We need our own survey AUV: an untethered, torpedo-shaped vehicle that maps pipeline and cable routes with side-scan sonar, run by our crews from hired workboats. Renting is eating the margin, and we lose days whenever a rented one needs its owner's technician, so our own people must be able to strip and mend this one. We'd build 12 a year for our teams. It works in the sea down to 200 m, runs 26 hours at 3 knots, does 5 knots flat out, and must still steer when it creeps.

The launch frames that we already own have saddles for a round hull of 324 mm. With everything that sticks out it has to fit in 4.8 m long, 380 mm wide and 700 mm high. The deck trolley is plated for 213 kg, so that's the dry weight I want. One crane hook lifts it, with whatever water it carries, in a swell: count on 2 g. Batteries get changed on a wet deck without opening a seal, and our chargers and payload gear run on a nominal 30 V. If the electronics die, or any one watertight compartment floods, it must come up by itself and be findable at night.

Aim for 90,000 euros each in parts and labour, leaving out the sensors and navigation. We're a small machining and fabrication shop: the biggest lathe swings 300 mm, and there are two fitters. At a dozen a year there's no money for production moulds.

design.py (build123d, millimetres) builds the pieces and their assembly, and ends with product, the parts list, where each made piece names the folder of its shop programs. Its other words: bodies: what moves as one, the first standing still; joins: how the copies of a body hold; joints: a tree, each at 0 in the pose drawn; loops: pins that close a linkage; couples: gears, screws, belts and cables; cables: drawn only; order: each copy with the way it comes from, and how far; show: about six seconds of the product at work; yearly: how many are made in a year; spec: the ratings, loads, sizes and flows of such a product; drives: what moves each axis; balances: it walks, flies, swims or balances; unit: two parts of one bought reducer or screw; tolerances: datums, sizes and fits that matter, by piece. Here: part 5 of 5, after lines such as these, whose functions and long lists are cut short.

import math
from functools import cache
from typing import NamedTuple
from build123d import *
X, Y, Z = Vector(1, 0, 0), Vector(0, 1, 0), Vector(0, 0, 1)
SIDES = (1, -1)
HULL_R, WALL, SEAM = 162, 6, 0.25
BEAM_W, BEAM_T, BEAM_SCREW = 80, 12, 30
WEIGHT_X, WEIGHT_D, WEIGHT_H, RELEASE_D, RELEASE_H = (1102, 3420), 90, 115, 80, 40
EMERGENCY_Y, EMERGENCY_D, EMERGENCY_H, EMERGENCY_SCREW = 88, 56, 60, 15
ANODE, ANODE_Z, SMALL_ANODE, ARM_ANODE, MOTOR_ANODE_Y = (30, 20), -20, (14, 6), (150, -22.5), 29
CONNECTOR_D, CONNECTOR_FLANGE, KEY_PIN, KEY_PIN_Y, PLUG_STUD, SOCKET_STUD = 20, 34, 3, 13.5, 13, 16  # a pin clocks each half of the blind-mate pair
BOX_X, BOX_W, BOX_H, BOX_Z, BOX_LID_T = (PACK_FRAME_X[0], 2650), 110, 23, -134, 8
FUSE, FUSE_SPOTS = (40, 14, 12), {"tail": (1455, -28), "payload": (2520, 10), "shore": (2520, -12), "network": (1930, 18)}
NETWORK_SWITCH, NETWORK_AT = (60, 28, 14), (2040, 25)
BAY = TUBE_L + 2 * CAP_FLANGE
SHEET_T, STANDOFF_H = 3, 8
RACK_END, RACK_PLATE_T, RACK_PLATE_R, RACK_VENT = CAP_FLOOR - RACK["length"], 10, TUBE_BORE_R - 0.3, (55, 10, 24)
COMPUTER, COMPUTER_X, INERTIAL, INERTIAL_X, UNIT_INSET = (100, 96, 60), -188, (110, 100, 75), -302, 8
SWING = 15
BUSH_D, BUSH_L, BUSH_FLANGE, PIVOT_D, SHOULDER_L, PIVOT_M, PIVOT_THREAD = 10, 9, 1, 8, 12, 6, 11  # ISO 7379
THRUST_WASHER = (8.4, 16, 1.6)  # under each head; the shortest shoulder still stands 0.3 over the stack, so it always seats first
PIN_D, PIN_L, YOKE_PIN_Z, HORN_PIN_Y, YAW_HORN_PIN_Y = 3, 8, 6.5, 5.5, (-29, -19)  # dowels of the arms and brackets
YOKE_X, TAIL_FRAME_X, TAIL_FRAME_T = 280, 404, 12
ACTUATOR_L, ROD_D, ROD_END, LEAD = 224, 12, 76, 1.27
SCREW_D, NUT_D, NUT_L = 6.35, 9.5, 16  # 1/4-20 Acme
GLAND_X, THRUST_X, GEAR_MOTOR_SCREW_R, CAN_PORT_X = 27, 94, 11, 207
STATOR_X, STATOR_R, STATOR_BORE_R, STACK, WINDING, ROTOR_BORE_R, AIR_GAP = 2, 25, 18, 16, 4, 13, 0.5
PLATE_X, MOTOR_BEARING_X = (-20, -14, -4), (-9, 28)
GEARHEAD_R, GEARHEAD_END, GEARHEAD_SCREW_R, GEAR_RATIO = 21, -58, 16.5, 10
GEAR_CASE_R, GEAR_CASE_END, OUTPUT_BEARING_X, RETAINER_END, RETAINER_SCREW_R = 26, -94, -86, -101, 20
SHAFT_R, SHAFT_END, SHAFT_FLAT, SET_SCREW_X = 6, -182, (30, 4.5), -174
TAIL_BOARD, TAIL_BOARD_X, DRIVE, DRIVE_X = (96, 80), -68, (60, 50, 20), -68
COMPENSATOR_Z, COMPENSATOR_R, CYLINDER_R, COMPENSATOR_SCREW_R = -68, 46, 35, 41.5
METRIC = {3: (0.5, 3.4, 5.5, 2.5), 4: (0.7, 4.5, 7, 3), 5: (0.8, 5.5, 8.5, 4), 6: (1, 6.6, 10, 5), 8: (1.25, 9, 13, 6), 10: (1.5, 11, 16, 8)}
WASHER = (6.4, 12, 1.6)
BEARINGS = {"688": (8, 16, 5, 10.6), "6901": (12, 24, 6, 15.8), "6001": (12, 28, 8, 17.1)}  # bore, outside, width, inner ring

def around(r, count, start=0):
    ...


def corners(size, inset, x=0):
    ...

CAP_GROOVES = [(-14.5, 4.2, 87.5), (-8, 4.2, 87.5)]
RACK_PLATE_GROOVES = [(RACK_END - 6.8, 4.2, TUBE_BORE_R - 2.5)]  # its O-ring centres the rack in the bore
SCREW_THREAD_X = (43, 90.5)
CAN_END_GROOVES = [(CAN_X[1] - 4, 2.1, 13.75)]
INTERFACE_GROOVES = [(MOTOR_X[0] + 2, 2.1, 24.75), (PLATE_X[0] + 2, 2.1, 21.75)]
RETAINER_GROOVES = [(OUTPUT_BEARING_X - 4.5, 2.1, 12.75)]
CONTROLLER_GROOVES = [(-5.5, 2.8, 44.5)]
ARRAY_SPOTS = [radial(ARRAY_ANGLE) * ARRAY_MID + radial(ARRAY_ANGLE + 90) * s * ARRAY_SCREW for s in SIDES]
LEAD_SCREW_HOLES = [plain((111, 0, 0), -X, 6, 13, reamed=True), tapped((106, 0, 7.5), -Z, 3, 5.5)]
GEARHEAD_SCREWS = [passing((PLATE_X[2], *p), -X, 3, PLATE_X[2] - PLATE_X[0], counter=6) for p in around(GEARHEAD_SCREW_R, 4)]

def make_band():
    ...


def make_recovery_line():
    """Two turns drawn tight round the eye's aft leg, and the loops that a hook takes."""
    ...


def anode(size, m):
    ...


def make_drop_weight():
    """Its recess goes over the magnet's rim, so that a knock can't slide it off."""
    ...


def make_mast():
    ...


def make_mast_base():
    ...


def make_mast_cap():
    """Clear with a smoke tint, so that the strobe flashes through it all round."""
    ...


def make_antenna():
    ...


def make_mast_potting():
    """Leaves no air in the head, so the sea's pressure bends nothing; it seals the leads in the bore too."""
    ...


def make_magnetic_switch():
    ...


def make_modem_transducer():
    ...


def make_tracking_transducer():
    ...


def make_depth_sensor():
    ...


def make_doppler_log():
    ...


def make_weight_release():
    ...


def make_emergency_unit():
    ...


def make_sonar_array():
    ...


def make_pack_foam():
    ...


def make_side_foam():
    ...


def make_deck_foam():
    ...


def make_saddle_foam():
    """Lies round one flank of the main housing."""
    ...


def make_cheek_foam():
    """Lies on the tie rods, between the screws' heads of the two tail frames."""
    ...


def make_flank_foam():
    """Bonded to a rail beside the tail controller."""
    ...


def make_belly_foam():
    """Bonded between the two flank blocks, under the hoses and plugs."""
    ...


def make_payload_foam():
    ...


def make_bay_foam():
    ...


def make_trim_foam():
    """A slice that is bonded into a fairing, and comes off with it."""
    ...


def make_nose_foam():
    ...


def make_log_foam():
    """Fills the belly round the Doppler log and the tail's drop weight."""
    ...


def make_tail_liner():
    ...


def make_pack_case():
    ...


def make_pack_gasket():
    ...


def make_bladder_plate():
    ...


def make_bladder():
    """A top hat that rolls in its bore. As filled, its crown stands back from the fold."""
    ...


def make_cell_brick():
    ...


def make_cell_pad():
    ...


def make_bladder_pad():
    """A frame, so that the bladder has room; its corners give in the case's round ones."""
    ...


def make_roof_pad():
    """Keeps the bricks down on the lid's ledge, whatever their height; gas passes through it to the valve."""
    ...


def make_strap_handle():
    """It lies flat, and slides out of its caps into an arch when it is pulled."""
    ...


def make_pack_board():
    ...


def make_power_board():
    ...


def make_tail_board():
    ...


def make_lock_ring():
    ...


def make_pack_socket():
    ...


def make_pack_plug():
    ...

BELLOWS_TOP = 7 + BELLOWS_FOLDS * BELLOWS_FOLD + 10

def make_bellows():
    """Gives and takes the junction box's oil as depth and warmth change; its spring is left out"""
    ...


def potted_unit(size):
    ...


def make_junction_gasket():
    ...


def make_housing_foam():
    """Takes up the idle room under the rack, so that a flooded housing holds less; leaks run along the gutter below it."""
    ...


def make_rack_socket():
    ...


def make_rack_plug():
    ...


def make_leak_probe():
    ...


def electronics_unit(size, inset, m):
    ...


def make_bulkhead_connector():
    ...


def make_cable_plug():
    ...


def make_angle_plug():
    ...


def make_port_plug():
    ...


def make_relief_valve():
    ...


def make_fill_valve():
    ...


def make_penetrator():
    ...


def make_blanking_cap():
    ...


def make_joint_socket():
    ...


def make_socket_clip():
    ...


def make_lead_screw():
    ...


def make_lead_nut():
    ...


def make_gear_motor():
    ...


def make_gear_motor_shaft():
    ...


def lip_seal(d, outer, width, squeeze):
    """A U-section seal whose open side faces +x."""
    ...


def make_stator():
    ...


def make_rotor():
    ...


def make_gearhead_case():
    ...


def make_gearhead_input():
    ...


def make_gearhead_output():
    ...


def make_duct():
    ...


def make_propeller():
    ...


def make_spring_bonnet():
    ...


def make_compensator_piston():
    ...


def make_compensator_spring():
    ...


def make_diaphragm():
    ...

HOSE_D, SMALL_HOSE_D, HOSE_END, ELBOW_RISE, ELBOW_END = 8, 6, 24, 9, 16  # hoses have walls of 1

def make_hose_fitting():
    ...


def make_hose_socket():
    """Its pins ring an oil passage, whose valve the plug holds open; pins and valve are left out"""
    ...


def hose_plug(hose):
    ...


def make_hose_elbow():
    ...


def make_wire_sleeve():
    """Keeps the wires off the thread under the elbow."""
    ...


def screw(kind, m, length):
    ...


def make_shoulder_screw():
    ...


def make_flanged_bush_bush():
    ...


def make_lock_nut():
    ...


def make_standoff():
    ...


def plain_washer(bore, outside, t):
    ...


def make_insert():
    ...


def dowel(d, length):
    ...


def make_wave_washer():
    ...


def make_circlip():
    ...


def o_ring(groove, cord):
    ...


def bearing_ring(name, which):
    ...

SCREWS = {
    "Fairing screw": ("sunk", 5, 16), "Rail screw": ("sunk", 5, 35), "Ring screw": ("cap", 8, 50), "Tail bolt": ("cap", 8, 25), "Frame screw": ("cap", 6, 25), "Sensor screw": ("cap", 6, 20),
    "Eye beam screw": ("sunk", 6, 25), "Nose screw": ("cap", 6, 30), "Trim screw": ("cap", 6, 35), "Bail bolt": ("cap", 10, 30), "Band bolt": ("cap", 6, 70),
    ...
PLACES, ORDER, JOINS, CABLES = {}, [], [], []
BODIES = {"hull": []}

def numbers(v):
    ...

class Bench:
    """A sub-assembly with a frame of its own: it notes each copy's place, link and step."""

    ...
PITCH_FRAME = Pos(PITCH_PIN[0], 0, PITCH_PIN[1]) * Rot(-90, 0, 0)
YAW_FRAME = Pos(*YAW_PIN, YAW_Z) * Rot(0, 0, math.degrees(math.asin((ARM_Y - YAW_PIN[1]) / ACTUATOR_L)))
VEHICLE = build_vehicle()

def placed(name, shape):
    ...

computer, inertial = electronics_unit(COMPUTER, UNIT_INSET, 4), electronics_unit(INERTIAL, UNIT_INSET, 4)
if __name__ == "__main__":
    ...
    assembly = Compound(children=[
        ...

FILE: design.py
        *placed("Drop weight", make_drop_weight()),  # Drop weight
        *placed("Mast", make_mast()),  # Mast
        *placed("Mast cap", make_mast_cap()),  # Mast cap
        *placed("Mast base", make_mast_base()),  # Mast base
        *placed("Duct", make_duct()),  # Duct
        *placed("Propeller", make_propeller()),  # Propeller
        *placed("Pack foam", make_pack_foam()),  # Pack foam
        *placed("Side foam", make_side_foam()),  # Side foam
        *placed("Deck foam", make_deck_foam()),  # Deck foam
        *placed("Saddle foam", make_saddle_foam()),  # Saddle foam
        *placed("Cheek foam", make_cheek_foam()),  # Cheek foam
        *placed("Flank foam", make_flank_foam()),  # Flank foam
        *placed("Belly foam", make_belly_foam()),  # Belly foam
        *placed("Payload foam", make_payload_foam()),  # Payload foam
        *placed("Bay foam", make_bay_foam()),  # Bay foam
        *placed("Trim foam", make_trim_foam()),  # Trim foam
        *placed("Housing foam", make_housing_foam()),  # Housing foam
        *placed("Log foam", make_log_foam()),  # Log foam
        *placed("Nose foam", make_nose_foam()),  # Nose foam
        *placed("Tail liner", make_tail_liner()),  # Tail liner
        *placed("Pack case", make_pack_case()),  # Pack case
        *placed("Bladder plate", make_bladder_plate()),  # Bladder plate
        *placed("Spring bonnet", make_spring_bonnet()),  # Spring bonnet
        *placed("Compensator piston", make_compensator_piston()),  # Compensator piston
        *placed("Pack gasket", make_pack_gasket()),  # Pack gasket
        *placed("Cell pad", make_cell_pad()),  # Cell pad
        *placed("Bladder pad", make_bladder_pad()),  # Bladder pad

        *placed("Roof pad", make_roof_pad()),  # Roof pad
        *placed("Junction gasket", make_junction_gasket()),  # Junction gasket
        *placed("Pack board", make_pack_board()),  # Pack board
        *placed("Power board", make_power_board()),  # Power board
        *placed("Tail board", make_tail_board()),  # Tail board
        *placed("Compensator spring", make_compensator_spring()),  # Compensator spring
        *placed("Recovery line", make_recovery_line()),  # Recovery line
        *placed("Antenna module", make_antenna()),  # Antenna module
        *placed("Mast potting", make_mast_potting()),  # Mast potting
        *placed("Magnetic switch", make_magnetic_switch()),  # Magnetic switch
        *placed("Modem transducer", make_modem_transducer()),  # Modem transducer
        *placed("Tracking transducer", make_tracking_transducer()),  # Tracking transducer
        *placed("Depth sensor", make_depth_sensor()),  # Depth sensor
        *placed("Doppler log", make_doppler_log()),  # Doppler log
        *placed("Weight release", make_weight_release()),  # Weight release
        *placed("Emergency unit", make_emergency_unit()),  # Emergency unit
        *placed("Leak probe", make_leak_probe()),  # Leak probe
        *placed("Sonar array", make_sonar_array()),  # Sonar array
        *placed("Cell brick", make_cell_brick()),  # Cell brick
        *placed("Oil bladder", make_bladder()),  # Oil bladder
        *placed("Rolling diaphragm", make_diaphragm()),  # Rolling diaphragm
        *placed("Pack socket", make_pack_socket()),  # Pack socket
        *placed("Pack plug", make_pack_plug()),  # Pack plug
        *placed("Bulkhead connector", make_bulkhead_connector()),  # Bulkhead connector
        *placed("Cable plug", make_cable_plug()),  # Cable plug
        *placed("Angle plug", make_angle_plug()),  # Angle plug
        *placed("Port plug", make_port_plug()),  # Port plug
        *placed("Relief valve", make_relief_valve()),  # Relief valve
        *placed("Fill valve", make_fill_valve()),  # Fill valve
        *placed("Penetrator", make_penetrator()),  # Penetrator
        *placed("Joint socket", make_joint_socket()),  # Joint socket
        *placed("Socket clip", make_socket_clip()),  # Socket clip
        *placed("Blanking cap", make_blanking_cap()),  # Blanking cap
        *placed("Coaxial connector", make_bulkhead_connector()),  # Coaxial connector
        *placed("Coaxial plug", make_cable_plug()),  # Coaxial plug
        *placed("Rack socket", make_rack_socket()),  # Rack socket
        *placed("Rack plug", make_rack_plug()),  # Rack plug
        *placed("Lock ring", make_lock_ring()),  # Lock ring
        *placed("Feeder fuse", potted_unit(FUSE)),  # Feeder fuse
        *placed("Payload fuse", potted_unit(FUSE)),  # Payload fuse
        *placed("Network fuse", potted_unit(FUSE)),  # Network fuse
        *placed("Ethernet switch", potted_unit(NETWORK_SWITCH)),  # Ethernet switch
        *placed("Hose fitting", make_hose_fitting()),  # Hose fitting
        *placed("Hose socket", make_hose_socket()),  # Hose socket
        *placed("Hose plug", hose_plug(HOSE_D)),  # Hose plug
        *placed("Small hose plug", hose_plug(SMALL_HOSE_D)),  # Small hose plug
        *placed("Bellows", make_bellows()),  # Bellows
        *placed("Anode", anode(ANODE, 6)),  # Anode
        *placed("Small anode", anode(SMALL_ANODE, 4)),  # Small anode
        *placed("Strap handle", make_strap_handle()),  # Strap handle
        *placed("Hose elbow", make_hose_elbow()),  # Hose elbow
        *placed("Wire sleeve", make_wire_sleeve()),  # Wire sleeve
        *placed("Vehicle computer", computer),  # Vehicle computer
        *placed("Data recorder", computer),  # Data recorder
        *placed("Inertial unit", inertial),  # Inertial unit
        *placed("Sonar processor", inertial),  # Sonar processor
        *placed("Motor drive", electronics_unit(DRIVE, 5, 3)),  # Motor drive
        *placed("Motor stator", make_stator()),  # Motor stator
        *placed("Motor rotor", make_rotor()),  # Motor rotor
        *placed("Gearhead case", make_gearhead_case()),  # Gearhead case
        *placed("Gearhead input", make_gearhead_input()),  # Gearhead input
        *placed("Gearhead output", make_gearhead_output()),  # Gearhead output
        *placed("Gear motor", make_gear_motor()),  # Gear motor
        *placed("Gear motor shaft", make_gear_motor_shaft()),  # Gear motor shaft
        *placed("Lead screw", make_lead_screw()),  # Lead screw
        *placed("Lead nut", make_lead_nut()),  # Lead nut
        *placed("Band", make_band()),  # Band
        *placed("Shaft seal", lip_seal(2 * SHAFT_R, 22, 7, 0.55)),  # Shaft seal
        *placed("Rod seal", lip_seal(ROD_D, 20, 5, 0.55)),  # Rod seal
        *placed("Rod wiper", lip_seal(ROD_D, 20, 4, 0.55)),  # Rod wiper
        *placed("Pivot bush", make_flanged_bush_bush()),  # Pivot bush
        *placed("Shoulder screw", make_shoulder_screw()),  # Shoulder screw
        *placed("Thrust washer", plain_washer(*THRUST_WASHER)),  # Thrust washer
        *placed("Standoff", make_standoff()),  # Standoff
        *placed("Circlip", make_circlip()),  # Circlip
        *placed("Band nut", make_lock_nut()),  # Band nut
        *placed("Propeller insert", make_insert()),  # Propeller insert
        *placed("Washer", plain_washer(*WASHER)),  # Washer
        *placed("Dowel pin", dowel(8, 20)),  # Dowel pin
        *placed("Locating pin", dowel(PIN_D, PIN_L)),  # Locating pin
        *placed("Wave washer", make_wave_washer()),  # Wave washer
        *placed("Rack O-ring", o_ring(RACK_PLATE_GROOVES[0], 3)),  # Rack O-ring
        *placed("Housing O-ring", o_ring(CAP_GROOVES[0], 3)),  # Housing O-ring
        *placed("Actuator O-ring", o_ring(CAN_END_GROOVES[0], 1.5)),  # Actuator O-ring
        *placed("Motor O-ring", o_ring(INTERFACE_GROOVES[0], 1.5)),  # Motor O-ring
        *placed("Gear housing O-ring", o_ring(INTERFACE_GROOVES[1], 1.5)),  # Gear housing O-ring
        *placed("Retainer O-ring", o_ring(RETAINER_GROOVES[0], 1.5)),  # Retainer O-ring
        *placed("Controller O-ring", o_ring(CONTROLLER_GROOVES[0], 2)),  # Controller O-ring
        *placed("Bearing 688 outer ring", bearing_ring("688", "outer")),  # Bearing 688 outer ring
        *placed("Bearing 688 inner ring", bearing_ring("688", "inner")),  # Bearing 688 inner ring
        *placed("Bearing 6901 outer ring", bearing_ring("6901", "outer")),  # Bearing 6901 outer ring
        *placed("Bearing 6901 inner ring", bearing_ring("6901", "inner")),  # Bearing 6901 inner ring
        *placed("Bearing 6001 outer ring", bearing_ring("6001", "outer")),  # Bearing 6001 outer ring
        *placed("Bearing 6001 inner ring", bearing_ring("6001", "inner")),  # Bearing 6001 inner ring
        *placed("Fairing screw", screw(*SCREWS["Fairing screw"])),  # Fairing screw
        *placed("Rail screw", screw(*SCREWS["Rail screw"])),  # Rail screw
        *placed("Ring screw", screw(*SCREWS["Ring screw"])),  # Ring screw
        *placed("Tail bolt", screw(*SCREWS["Tail bolt"])),  # Tail bolt
        *placed("Frame screw", screw(*SCREWS["Frame screw"])),  # Frame screw
        *placed("Sensor screw", screw(*SCREWS["Sensor screw"])),  # Sensor screw
        *placed("Eye beam screw", screw(*SCREWS["Eye beam screw"])),  # Eye beam screw
        *placed("Nose screw", screw(*SCREWS["Nose screw"])),  # Nose screw
        *placed("Trim screw", screw(*SCREWS["Trim screw"])),  # Trim screw
        *placed("Bail bolt", screw(*SCREWS["Bail bolt"])),  # Bail bolt
        *placed("Band bolt", screw(*SCREWS["Band bolt"])),  # Band bolt
        *placed("Deck screw", screw(*SCREWS["Deck screw"])),  # Deck screw
        *placed("Fitting screw", screw(*SCREWS["Fitting screw"])),  # Fitting screw
        *placed("Mast screw", screw(*SCREWS["Mast screw"])),  # Mast screw
        *placed("Lid screw", screw(*SCREWS["Lid screw"])),  # Lid screw
        *placed("Bladder screw", screw(*SCREWS["Bladder screw"])),  # Bladder screw
        *placed("Strap screw", screw(*SCREWS["Strap screw"])),  # Strap screw
        *placed("Board screw", screw(*SCREWS["Board screw"])),  # Board screw
        *placed("Junction screw", screw(*SCREWS["Junction screw"])),  # Junction screw
        *placed("Junction bolt", screw(*SCREWS["Junction bolt"])),  # Junction bolt
        *placed("Cap screw", screw(*SCREWS["Cap screw"])),  # Cap screw
        *placed("Housing screw", screw(*SCREWS["Housing screw"])),  # Housing screw
        *placed("Array screw", screw(*SCREWS["Array screw"])),  # Array screw
        *placed("Tray screw", screw(*SCREWS["Tray screw"])),  # Tray screw
        *placed("Drive screw", screw(*SCREWS["Drive screw"])),  # Drive screw
        *placed("Controller screw", screw(*SCREWS["Controller screw"])),  # Controller screw
        *placed("Bracket screw", screw(*SCREWS["Bracket screw"])),  # Bracket screw
        *placed("Gimbal screw", screw(*SCREWS["Gimbal screw"])),  # Gimbal screw
        *placed("Compensator screw", screw(*SCREWS["Compensator screw"])),  # Compensator screw
        *placed("Guide tube screw", screw(*SCREWS["Guide tube screw"])),  # Guide tube screw
        *placed("Actuator end screw", screw(*SCREWS["Actuator end screw"])),  # Actuator end screw
        *placed("Gear motor screw", screw(*SCREWS["Gear motor screw"])),  # Gear motor screw
        *placed("Duct screw", screw(*SCREWS["Duct screw"])),  # Duct screw
        *placed("Motor screw", screw(*SCREWS["Motor screw"])),  # Motor screw
        *placed("Gearhead screw", screw(*SCREWS["Gearhead screw"])),  # Gearhead screw
        *placed("Retainer screw", screw(*SCREWS["Retainer screw"])),  # Retainer screw
        *placed("Anode screw", screw(*SCREWS["Anode screw"])),  # Anode screw
        *placed("Small anode screw", screw(*SCREWS["Small anode screw"])),  # Small anode screw
        *placed("Keel screw", screw(*SCREWS["Keel screw"])),  # Keel screw
        *placed("Clip screw", screw(*SCREWS["Clip screw"])),  # Clip screw
        *placed("Rack plate screw", screw(*SCREWS["Rack plate screw"])),  # Rack plate screw
        *placed("Can screw", screw(*SCREWS["Can screw"])),  # Can screw
        *placed("Bonnet screw", screw(*SCREWS["Bonnet screw"])),  # Bonnet screw
        *placed("Probe screw", screw(*SCREWS["Probe screw"])),  # Probe screw
        *placed("Cheek screw", screw(*SCREWS["Cheek screw"])),  # Cheek screw
        *placed("Cheek rail screw", screw(*SCREWS["Cheek rail screw"])),  # Cheek rail screw
        *placed("Safing screw", screw(*SCREWS["Safing screw"])),  # Safing screw
        *placed("Long trim screw", screw(*SCREWS["Long trim screw"])),  # Long trim screw
        *placed("Tail eye screw", screw(*SCREWS["Tail eye screw"])),  # Tail eye screw
        *placed("Lead screw set screw", screw(*SCREWS["Lead screw set screw"])),  # Lead screw set screw
        *placed("Propeller set screw", screw(*SCREWS["Propeller set screw"])),  # Propeller set screw
        *placed("Propeller screw", screw(*SCREWS["Propeller screw"])),  # Propeller screw
    ])


def made(name, material, finish, **more):
    return {name: {"folder": name.lower().replace(" ", "_"), "material": material, "finish": finish, **more}}


def bought(name, sold_as, material, finish, grams, **more):
    return {name: {"bought": sold_as, "material": material, "finish": finish, "grams": grams, **more}}


def thread(d, pitch, start, end, male=False):
    return {"male": male, "d": d, "pitch": pitch, "from": numbers(start), "to": numbers(end)}


def stud(d, pitch, length):
    return [thread(d, pitch, (0, 0, 0), (0, 0, -length), True)]


def sockets(m, spots, way, depth):
    return [thread(m, METRIC[m][0], p, Vector(p) + way * depth) for p in spots]


def world(at):
    return numbers(Vector(at) + Z * HULL_R)


ALUMINIUM, STAINLESS, ACETAL = "aluminium 6061-T6", "stainless steel 316", "acetal (POM)"
BLACK, STEEL, YELLOW, CREAM = "black anodised aluminium", "stainless steel", "#f2d53c plastic", "#efe0bd paint"
STANDARDS = {"cap": "ISO4762", "sunk": "ISO10642", "button": "ISO7380", "set": "ISO4026"}
MOTOR_NAME = "frameless brushless motor 50 x 16, bore 26, 30 V 12 A, 0.5 N m, 6000 rpm, Hall sensors"
GEARHEAD_NAME = "planetary gearbox 42 mm, 10:1, 14.7 N m, open to the oil, input bore 6 with flat, keyed shaft 12"
LEAD_SCREW_NAME = "lead screw 1/4-20 Acme with journal end and sleeve nut"  # its supplier machines the end to order
GEAR_MOTOR_NAME = "planetary gear motor 28 mm, 14:1, 24 V 1.2 A, 450 rpm, 0.36 N m, multi-turn absolute encoder"
HUNG_THREADS = sockets(6, around(BEAM_SCREW, 4, 45), -Z, 12)
SLEEVE_SEAT, SLEEVE = [thread(16, 1.5, Z * 8, Z * 26, True)], [thread(16, 1.5, Z * 12, Z * 26)]


def steering(axis, frame, on, moved, k):
    """The closed linkage of one actuator, and the screw that runs in its rod."""
    bench = Bench(frame=frame)
    joints = [{"name": f"{axis} anchor", "type": "hinge", "on": on, "moves": f"{axis} actuator", "at": numbers(bench.point((ACTUATOR_L, 0, 0))), "axis": bench.way(Z), "range": [-5, 5]},
              {"name": f"{axis} stroke", "type": "slide", "on": f"{axis} actuator", "moves": f"{axis} rod", "at": numbers(bench.point((GLAND_X, 0, 0))), "axis": bench.way(X), "range": [-16, 14]},
              {"name": f"{axis} screw", "type": "hinge", "on": f"{axis} actuator", "moves": f"{axis} lead screw", "at": numbers(bench.point((THRUST_X, 0, 0))), "axis": bench.way(X)}]
    loop = {"between": [f"{axis} rod", moved], "at": numbers(bench.point((0, 0, 0))), "axis": bench.way(Z)}
    couple = {"follows": f"{axis} screw", "drive": f"{axis} stroke", "ratio": -360 / LEAD, "between": [f"Lead screw-{k}", f"Lead nut-{k}"], "unit": True}
    return joints, loop, couple


YAW_LINK, PITCH_LINK = steering("yaw", YAW_FRAME, "gimbal ring", "thruster", 1), steering("pitch", PITCH_FRAME, "hull", "gimbal ring", 2)

product = {
    "name": "Free-flooded survey AUV, 324 mm",
    "yearly": 12,
    "balances": True,
    "pieces": {
        **made("Tail cover", "ASA", YELLOW),
        **made("Tail tray", "ASA", YELLOW),
        **made("Battery cover", "ASA", YELLOW),
        **made("Battery tray", "ASA", YELLOW),
        **made("Payload cover", "ASA", YELLOW),
        **made("Payload tray", "ASA", YELLOW),
        **made("Nose cover", "ASA", YELLOW),
        **made("Nose tray", "ASA", YELLOW),
        **made("Nose plate", "ASA", YELLOW),
        **made("Joint ring", ALUMINIUM, BLACK),
        **made("Clamp shell", "aluminium 6063-T6", BLACK),
        **made("Bail", STAINLESS, STEEL),
        **made("Bail foot", STAINLESS, STEEL),
        **made("Nose eye", STAINLESS, STEEL),
        **made("Eye beam", STAINLESS, STEEL),
        **made("Trim weight", "mild steel S235", "zinc steel"),
        **made("Keel weight", "mild steel S235", "zinc steel"),
        **made("Guide pin", STAINLESS, STEEL),
        **made("Actuator rod", STAINLESS, STEEL),
        **made("Rotor shaft", STAINLESS, STEEL),
        **made("Propeller shaft", STAINLESS, STEEL),
        **made("Tail rail", ALUMINIUM, BLACK),
        **made("Battery rail", ALUMINIUM, BLACK),
        **made("Payload rail", ALUMINIUM, BLACK),
        **made("Pack frame", ALUMINIUM, BLACK),
        **made("Lifting frame", ALUMINIUM, BLACK),
        **made("Lifting cheek", ALUMINIUM, BLACK),
        **made("Housing frame", ALUMINIUM, BLACK),
        **made("Cross beam", ALUMINIUM, BLACK),
        **made("Deck", ALUMINIUM, BLACK),
        **made("Pack lid", ALUMINIUM, BLACK),
        **made("Junction box", ALUMINIUM, BLACK),
        **made("Junction lid", ALUMINIUM, BLACK),
        **made("Housing tube", ALUMINIUM, BLACK),
        **made("Housing cap", ALUMINIUM, BLACK),
        **made("Yoke frame", ALUMINIUM, BLACK),
        **made("Tail eye", ALUMINIUM, BLACK),
        **made("Tail frame", ALUMINIUM, BLACK),
        **made("Tie rod", ALUMINIUM, BLACK),
        **made("Yoke arm", ALUMINIUM, BLACK),
        **made("Gimbal ring", ALUMINIUM, BLACK),
        **made("Pitch bracket", ALUMINIUM, BLACK),
        **made("Yaw bracket", ALUMINIUM, BLACK),
        **made("Support arm", ALUMINIUM, BLACK),
        **made("Guide tube", ALUMINIUM, BLACK),
        **made("Actuator can", ALUMINIUM, BLACK),
        **made("Actuator end", ALUMINIUM, BLACK),
        **made("Pivot body", ALUMINIUM, BLACK),
        **made("Motor housing", ALUMINIUM, BLACK),
        **made("Interface plate", ALUMINIUM, BLACK),
        **made("Gear housing", ALUMINIUM, BLACK),
        **made("Seal retainer", ALUMINIUM, BLACK),
        **made("Controller can", ALUMINIUM, BLACK),
        **made("Controller cap", ALUMINIUM, BLACK),
        **made("Oil chamber", ALUMINIUM, BLACK),
        **made("Rack", "aluminium 5052-H32", "aluminium"),
        **made("Controller tray", "aluminium 5052-H32", "aluminium"),
        **made("Drop weight", "mild steel S235", "zinc steel"),
        **made("Mast", "PA12", "#e8571c paint"),
        **made("Mast cap", "resin", "#3d4648 clear plastic"),
        **made("Mast base", "PA12", "black paint"),
        **made("Duct", "PA12", "#2b4fa8 paint"),
        **made("Propeller", "PA12", "black paint"),
        **made("Pack foam", "foam", CREAM),
        **made("Side foam", "foam", CREAM),
        **made("Deck foam", "foam", CREAM),
        **made("Saddle foam", "foam", CREAM),
        **made("Cheek foam", "foam", CREAM),
        **made("Flank foam", "foam", CREAM),
        **made("Belly foam", "foam", CREAM),
        **made("Payload foam", "foam", CREAM),
        **made("Bay foam", "foam", CREAM),
        **made("Trim foam", "foam", CREAM),
        **made("Housing foam", "foam", CREAM),
        **made("Log foam", "foam", CREAM),
        **made("Nose foam", "foam", CREAM),
        **made("Tail liner", "foam", CREAM),
        **made("Pack case", ACETAL, "#33363c plastic"),
        **made("Bladder plate", ACETAL, "#33363c plastic"),
        **made("Rack plate", ACETAL, "white plastic"),
        **made("Spring bonnet", ACETAL, "black plastic"),
        **made("Compensator piston", ACETAL, "black plastic"),
        **made("Pack gasket", "rubber NBR", "black rubber"),
        **made("Cell pad", "foam", "black foam"),
        **made("Bladder pad", "foam", "black foam"),
        **made("Roof pad", "foam", "black foam"),
        **made("Junction gasket", "rubber NBR", "black rubber"),
        **made("Pack board", "FR4", "red"),
        **made("Power board", "FR4", "green"),
        **made("Tail board", "FR4", "green"),
        **made("Compensator spring", "stainless steel 304", STEEL),
        **bought("Recovery line", "polypropylene rope 10 mm", "polypropylene cord", "#ece21c cord", 15, flexible=True),
        **bought("Antenna module", "GPS, Iridium and radio antenna module with triplexer, strobe and distress beacon, 12 V 3 W", "ceramic and FR4", "green", 70),
        **bought("Mast potting", "water-clear two-part polyurethane potting resin for use at sea", "polyurethane resin", "clear", 80),
        **bought("Magnetic switch", "potted magnetic switch, off - on - armed, two contacts 30 V 1 A", "polyurethane", "#9aa0a8 plastic", 130),
        **bought("Modem transducer", "acoustic modem transducer 25 kHz", "potted ceramic", "#7d828c plastic", 700),
        **bought("Tracking transducer", "acoustic tracking transducer 27 kHz", "potted ceramic", "#4f5360 plastic", 380),
        **bought("Depth sensor", "pressure sensor 30 bar, 12 V", STAINLESS, "#45474d plastic", 150),
        **bought("Doppler log", "Doppler velocity log 600 kHz, 12 V 4 W", "acetal and ceramic", "dark blue plastic", 3200, threads=HUNG_THREADS),
        **bought("Weight release", "permanent holding magnet 80 x 40 with release coil 12 V 15 W, 600 N, potted", "steel", "nickel", 1250, threads=HUNG_THREADS + sockets(8, [(0, 0, -RELEASE_H)], Z, 14)),
        **bought("Emergency unit", "release timer for 300 m with its own 12 V 18 Wh lithium cells, watchdog input, water switch, pressure switches for 2 and 220 m, switched beacon outlet and 37 kHz locator pinger", "anodised aluminium", "orange paint", 300, threads=sockets(6, [(s * EMERGENCY_SCREW, 0) for s in SIDES], -Z, 12)),
        **bought("Leak probe", "water leak probe, two contacts", "FR4", "green", 3),
        **bought("Sonar array", "side-scan sonar transducer 400 kHz", "potted ceramic", "#d9c23a plastic", 1700, threads=[t for s in SIDES for t in sockets(5, [p + X * s * BAY / 2 for p in ARRAY_SPOTS], -X * s, 12)]),
        **bought("Cell brick", "lithium-polymer cell brick 3.7 V 180 Wh with thermistor", "pouch cells", "#4a3424 plastic", 1200),
        **bought("Oil bladder", "top-hat rolling diaphragm 92 x 53", "rubber NBR", "black rubber", 30),
        **bought("Rolling diaphragm", "rolling diaphragm 70 x 64", "rubber NBR", "black rubber", 9),
        **bought("Pack socket", "blind-mate wet socket 60 V 40 A, 6 pins, with key pin and face O-ring", "polyurethane and PEEK", "black plastic", 30, threads=[thread(CONNECTOR_D, 1.5, -Z * 5, -Z * SOCKET_STUD, True)]),
        **bought("Pack plug", "blind-mate wet plug 60 V 40 A, 6 pins, with key pin and face O-ring", "polyurethane and PEEK", "black plastic", 35, threads=[thread(CONNECTOR_D, 1.5, -Z * 5, -Z * PLUG_STUD, True)]),
        **bought("Bulkhead connector", "wet-mate bulkhead connector M12 with face O-ring, 8 pins, 300 V 25 A", "anodised aluminium and neoprene", BLACK, 20, threads=stud(12, 1.5, 10) + SLEEVE_SEAT),
        **bought("Cable plug", "wet-mate cable plug with locking sleeve, 8 pins, 300 V 25 A", "acetal and polyurethane", "red plastic", 25, threads=SLEEVE),
        **bought("Angle plug", "wet-mate right-angle cable plug with locking sleeve, 8 pins, 300 V 25 A", "acetal and polyurethane", "red plastic", 25, threads=SLEEVE),
        **bought("Port plug", "screw plug M12 x 1.5 with captive seal", "anodised aluminium", BLACK, 7, threads=stud(12, 1.5, 10)),
        **bought("Relief valve", "subsea pressure relief valve M12 x 1.5 with captive seal, opens at 50 kPa", "anodised aluminium", "red anodised aluminium", 8, threads=stud(12, 1.5, 10)),
        **bought("Fill valve", "self-sealing fill coupling M12 x 1.5 with non-return valve, captive seal and cap", STAINLESS, STEEL, 32, threads=stud(12, 1.5, 10)),
        **bought("Penetrator", "moulded cable penetrator M12 with face O-ring, 8 cores, 300 V 25 A", "anodised aluminium and neoprene", BLACK, 15, threads=stud(12, 1.5, 10)),
        **bought("Joint socket", "wet-mate in-line cable socket, 8 pins, 300 V 25 A", "acetal and polyurethane", "black plastic", 25, threads=SLEEVE_SEAT),
        **bought("Socket clip", "P-clip 16 x 13, M5", "PP", "black plastic", 2, flexible=True),
        **bought("Blanking cap", "wet-mate dummy plug with locking sleeve", "acetal and polyurethane", "red plastic", 10, threads=SLEEVE),
        **bought("Coaxial connector", "coaxial bulkhead connector M12 with face O-ring, 50 ohm, 3 GHz, 30 bar", "anodised aluminium and PTFE", BLACK, 20, threads=stud(12, 1.5, 10) + SLEEVE_SEAT),
        **bought("Coaxial plug", "coaxial cable plug with locking sleeve, 50 ohm, 3 GHz, 30 bar", "acetal and polyurethane", "blue plastic", 25, threads=SLEEVE),
        **bought("Rack socket", "keyed circular panel socket M20, 2 x 25 A and 16 signal pins", "PA6-GF30", "black plastic", 14, threads=stud(20, 1.5, RACK_PLATE_T + 2) + [thread(16, 1, Z * 2, Z * 10, True)]),
        **bought("Rack plug", "keyed circular angle plug with locking ring, 2 x 25 A and 16 signal pins", "PA6-GF30", "black plastic", 14, threads=[thread(16, 1, Z * 3, Z * 10)]),
        **bought("Lock ring", "slotted lock ring M20 x 1.5", STAINLESS, STEEL, 9, threads=[thread(CONNECTOR_D, 1.5, Z * 0, Z * 4)]),
        **bought("Feeder fuse", "potted pressure-tolerant fuse 58 V 25 A with leads", "epoxy", "black plastic", 14),
        **bought("Payload fuse", "potted pressure-tolerant fuse 58 V 5 A with leads", "epoxy", "black plastic", 14),
        **bought("Network fuse", "potted pressure-tolerant fuse 58 V 1 A with leads", "epoxy", "black plastic", 14),
        **bought("Ethernet switch", "potted pressure-tolerant Ethernet switch, three ports 100BASE-TX, 5 to 40 V 1 W, with leads", "epoxy and FR4", "black plastic", 35),
        **bought("Hose fitting", "push-in fitting M10 x 1, 8 mm tube, straight", STAINLESS, STEEL, 18, threads=stud(10, 1, 8)),
        **bought("Hose socket", "keyed bulkhead socket M12 for oil-filled hose, with valved oil passage and face O-ring, 3 x 15 A and 5 signal pins", "anodised aluminium and PEEK", BLACK, 18, threads=stud(12, 1.5, 10) + SLEEVE_SEAT),
        **bought("Hose plug", "keyed plug for 8 mm oil-filled hose, with valved oil passage and locking sleeve, 3 x 15 A and 5 signal pins", "acetal and PEEK", "black plastic", 12, threads=SLEEVE),
        **bought("Small hose plug", "keyed plug for 6 mm oil-filled hose, with valved oil passage and locking sleeve, 3 x 15 A and 5 signal pins", "acetal and PEEK", "black plastic", 12, threads=SLEEVE),
        **bought("Bellows", "spring-loaded bellows compensator 96 x 57, 160 cm3 of stroke at 10 to 20 kPa, stem and port M12 x 1.5", "rubber NBR", "black rubber", 180, threads=stud(12, 1.5, BOX_LID_T) + [thread(12, 1.5, Z * BELLOWS_TOP, Z * (BELLOWS_TOP - 10))]),
        **bought("Anode", "zinc disc anode 30 x 20", "zinc", "zinc", 95),
        **bought("Small anode", "zinc disc anode 14 x 6", "zinc", "zinc", 6),
        **bought("Strap handle", "strap handle 363 x 20, 40 kg, steel core in vinyl, with end caps", STAINLESS, "black plastic", 110),
        **bought("Hose elbow", "push-in elbow M8 x 1, 6 mm tube", STAINLESS, STEEL, 14, threads=stud(8, 1, 7)),
        **bought("Wire sleeve", "PTFE tube 4 x 5, cut to 12", "PTFE", "white plastic", 0.2),
        **bought("Vehicle computer", "PC/104 computer with modem and radio cards, 12 V 12 W", "aluminium and FR4", "aluminium", 900, threads=sockets(4, corners(COMPUTER, UNIT_INSET), Z, 8)),
        **bought("Data recorder", "solid-state data recorder, 12 V 5 W", "aluminium and FR4", "aluminium", 800, threads=sockets(4, corners(COMPUTER, UNIT_INSET), Z, 8)),
        **bought("Inertial unit", "inertial navigation unit with compass, 12 V 10 W", "aluminium", "blue paint", 1800, threads=sockets(4, corners(INERTIAL, UNIT_INSET), Z, 8)),
        **bought("Sonar processor", "side-scan sonar transceiver, 12 V 15 W", "aluminium and FR4", "grey paint", 1400, threads=sockets(4, corners(INERTIAL, UNIT_INSET), Z, 8)),
        **bought("Motor drive", "brushless motor drive 50 V 15 A, 30 A peak, pulse-width input", "aluminium and FR4", "blue paint", 110, threads=sockets(3, corners(DRIVE, 5), Z, 8)),
        **bought("Motor stator", MOTOR_NAME, "laminated steel and copper", "copper", 135),
        **bought("Motor rotor", MOTOR_NAME, "steel ring with neodymium magnets", "nickel", 62),
        **bought("Gearhead case", GEARHEAD_NAME, "steel", "steel", 400, threads=sockets(3, [(PLATE_X[0], h.at.Y, h.at.Z) for h in GEARHEAD_SCREWS], -X, 8)),
        **bought("Gearhead input", GEARHEAD_NAME, "steel", "steel", 20),
        **bought("Gearhead output", GEARHEAD_NAME, "steel", "steel", 30),
        **bought("Gear motor", GEAR_MOTOR_NAME, "steel and zinc", "steel", 170, threads=sockets(3, [(0, *p) for p in around(GEAR_MOTOR_SCREW_R, 4)], X, 6)),
        **bought("Gear motor shaft", GEAR_MOTOR_NAME, "steel C45", "steel", 5),
        **bought("Lead screw", LEAD_SCREW_NAME, STAINLESS, STEEL, 28, threads=[thread(SCREW_D, LEAD, *(X * x for x in SCREW_THREAD_X), True), *sockets(3, [LEAD_SCREW_HOLES[1].at], -Z, 4.5)]),
        **bought("Lead nut", LEAD_SCREW_NAME, "phosphor bronze", "bronze", 5, threads=[thread(SCREW_D, LEAD, X * (ROD_END - NUT_L), X * ROD_END)]),
        **bought("Band", "heavy-duty bolted band clip 324 x 28", STAINLESS, STEEL, 240, flexible=True),
        **bought("Shaft seal", "rotary shaft seal 12 x 22 x 7, spring loaded", "rubber NBR", "black rubber", 4),
        **bought("Rod seal", "rod seal 12 x 20 x 5, U-cup", "rubber NBR", "blue rubber", 1),
        **bought("Rod wiper", "rod wiper 12 x 20 x 4, metal cased", "rubber NBR", "black rubber", 2),
        **bought("Pivot bush", "flanged plain bush 8 x 10 x 10, flange 15, acetal with PTFE, for use under water", ACETAL, "dark grey plastic", 0.55),
        **bought("Wave washer", "wave spring washer for bearing 625, 15.6 x 12.8 x 0.2, 20 N", "spring steel", "bright steel", 0.1, flexible=True),
        **bought("Shoulder screw", "shoulder screw 8 x 12, M6, ISO 7379, A4", STAINLESS, STEEL, 13, threads=stud(PIVOT_M, 1, PIVOT_THREAD)),
        **bought("Thrust washer", "ptfe washer M8, 8.4 x 16 x 1.6", "PTFE", "white plastic", 0.5),
        **bought("Standoff", "male-female hexagon standoff M3 x 8 + 6", "brass", "brass", 1.7, threads=stud(3, 0.5, 6) + sockets(3, [(0, 0, STANDOFF_H)], -Z, 6)),
        **bought("Circlip", "external circlip DIN 471, 12 x 1", "stainless spring steel", STEEL, 0.5, flexible=True),
        "Band nut": {"bought": "ISO7040 M6", "material": STAINLESS, "finish": STEEL},
        "Propeller insert": {"bought": "INSERT M4x6"},
        "Washer": {"bought": "ISO7089 M6", "material": STAINLESS, "finish": STEEL},
        "Dowel pin": {"bought": "ISO2338 8x20", "material": STAINLESS, "finish": STEEL},
        "Locating pin": {"bought": "ISO2338 3x8", "material": STAINLESS, "finish": STEEL},
        "Rack O-ring": {"bought": "ORING 171x3", "material": "rubber NBR"},
        "Housing O-ring": {"bought": "ORING 175x3", "material": "rubber NBR"},
        "Actuator O-ring": {"bought": "ORING 27.5x1.5", "material": "rubber NBR"},
        "Motor O-ring": {"bought": "ORING 49.5x1.5", "material": "rubber NBR"},
        "Gear housing O-ring": {"bought": "ORING 43.5x1.5", "material": "rubber NBR"},
        "Retainer O-ring": {"bought": "ORING 25.5x1.5", "material": "rubber NBR"},
        "Controller O-ring": {"bought": "ORING 89x2", "material": "rubber NBR"},
        **{name: {"bought": f"{STANDARDS[kind]} M{m}x{length}", "material": STAINLESS, "finish": STEEL} for name, (kind, m, length) in SCREWS.items()},
        **{f"Bearing {name} {ring} ring": {"bought": f"BEARING {name}"} for name in BEARINGS for ring in ("outer", "inner")},
    },
    "bodies": BODIES,
    # Screws in metal and all pivot screws take medium threadlocker; those of fairings and weights take PTFE paste against corrosion.
    # Bought seals and bushes are sold oversize and drawn as pressed in
    "joins": JOINS,
    # The countersunk screws set each cheek's place, so its two dowel holes are reamed through cheek and frame while these are tight; the three plates are then marked as a set.
    "tolerances": {"together": [["Lifting frame", "Lifting cheek"]]},
    "joints": [
        {"name": "pitch", "type": "hinge", "on": "hull", "moves": "gimbal ring", "at": world((0, 0, 0)), "axis": [0, 1, 0], "range": [-SWING, SWING]},
        {"name": "yaw", "type": "hinge", "on": "gimbal ring", "moves": "thruster", "at": world((0, 0, 0)), "axis": [0, 0, 1], "range": [-SWING, SWING]},
        {"name": "propeller", "type": "hinge", "on": "thruster", "moves": "propeller", "at": world((OUTPUT_BEARING_X, 0, 0)), "axis": [-1, 0, 0]},
        {"name": "motor", "type": "hinge", "on": "thruster", "moves": "motor rotor", "at": world((STATOR_X, 0, 0)), "axis": [-1, 0, 0]},
        *PITCH_LINK[0], *YAW_LINK[0]],
    "loops": [PITCH_LINK[1], YAW_LINK[1]],
    "couples": [{"follows": "motor", "drive": "propeller", "ratio": GEAR_RATIO, "between": ["Gearhead input-1", "Gearhead output-1"], "unit": True}, PITCH_LINK[2], YAW_LINK[2]],
    # Each lead screw locks itself and pushes with 570 N, or 780 N at its bridge's current limit; the torques hold for the shortest lever of the swing.
    # At full helm and 5 knots the duct asks for 15.4 N m.
    # The propeller gives about 3 knots at 360 rpm, and 5 knots at 590 rpm and 4.3 N m.
    "drives": [
        {"joint": "pitch", "by": ["Gear motor-2", "Gear motor shaft-2"], "rated": 21, "peak": 29, "speed": 10},
        {"joint": "yaw", "by": ["Gear motor-1", "Gear motor shaft-1"], "rated": 16.5, "peak": 23, "speed": 11},
        {"joint": "propeller", "by": ["Motor stator-1", "Motor rotor-1"], "rated": 4.5, "peak": 11, "speed": 3600}],
    # Supply: three packs in parallel give 29.6 V, each behind a 20 A fuse and MOSFET switches for charge and discharge.
    # Main switch: the magnetic switch's first contact runs through the data cable to every pack. Each drives 8 mA at 3.3 V through it, and closes its discharge switch only
    #   when that loop is under 80 ohm, so no film of sea water switches it on. At "off" the whole bus is dead.
    # Junction box: fuses of 25 A to the main housing, 5 A to the payload, 25 A to the shore socket, which charges the packs in place, and 1 A to the Ethernet switch.
    #   Its data cables carry the packs' RS-485 line, the main switch's pair and one Ethernet link each: computer, recorder and shore socket have a port each on that switch.
    # Power board, main housing: one converter of 12 V 3 A for computer and inertial unit alone (1.8 A). A second of 12 V 3 A for the wet leads (1.1 A, the rest for bursts),
    #   each behind a fast fuse of its own: Doppler log 1 A, mast 1.5 A, modem 1.5 A, tracking 1 A, depth sensor 0.5 A. The mast's three radios share a coaxial cable.
    #   30 V 15 A to the tail, cut by a MOSFET that the magnetic switch's second contact enables; that lead carries 12 V behind 1 kohm.
    # Power board, payload housing: 12 V for recorder and sonar processor, which drives both arrays; its other outlets are spare.
    # Emergency units, one at each drop weight: their own cells give 12 V 1.3 A to the release and feed the pinger. They fire when the vehicle computer's heartbeat
    #   on the RS-485 line stops (a leak probe is wet, the bus is dead or the computer hangs), below 220 m, or when their time is up. A pressure switch in series with
    #   each coil closes only below 2 m, so nothing is shed alongside, on the crane or on deck.
    #   The mast's 12 V passes through the tail's unit behind a blocking diode. Its cells take over the strobe and beacon (0.15 W, five days) only while its water switch
    #   is wet and the heartbeat is missing; on deck and in store they give nothing.
    # Tail board: 5 V logic; two bridges limited to 1.6 A and encoder inputs for the actuators, whose cases a core in each hose bonds to the hull's anodes; 30 V 13 A and a pulse-width command to the motor drive,
    #   whose three phases and Hall leads run in the motor's hose. All three hoses unplug at the controller's cap, and their valves keep the oil in.
    # A moulded cable of several cores is drawn as one, and the hoses' encoder and Hall leads are left out
    "cables": CABLES,
    "order": ORDER,
    "show": [
        {"move": {"propeller": 360}, "seconds": 1},
        {"move": {"propeller": 720, "yaw": SWING}, "seconds": 1.3},
        {"move": {"propeller": 1080, "yaw": 0, "pitch": SWING}, "seconds": 1.3},
        {"move": {"propeller": 1440, "yaw": -SWING, "pitch": 0}, "seconds": 1.3},
        {"move": {"propeller": 1800, "yaw": 0, "pitch": -SWING}, "seconds": 1.3},
        {"move": {"propeller": 2160, "pitch": 0}, "seconds": 1.3}],
    # The bail takes the vehicle and 90 kg of flood water at 2 g; the nose eye hauls its dry weight; the tail eye takes a tag line.
    "spec": {"grams": 213000, "size": [4330, 337, 600], "volts": 30, "run_hours": 26,
             "loads": [{"on": "Bail-1", "newtons": 6600, "way": [0, 0, 1]}, {"on": "Nose eye-1", "newtons": 2400, "way": [1, 0, 0]}, {"on": "Tail eye-1", "newtons": 500, "way": [-1, 0, 0]}, {"on": "Propeller-1", "newtons": 170, "way": [1, 0, 0]}],
             "flows": [{"of": "oil", "bar": 0.3, "in": world((TAIL_FRAME_X - 14, 0, COMPENSATOR_Z)), "out": world((TAIL_FRAME_X + HOSE_END - 2, 0, COMPENSATOR_Z)), "bore": 5}]},
}
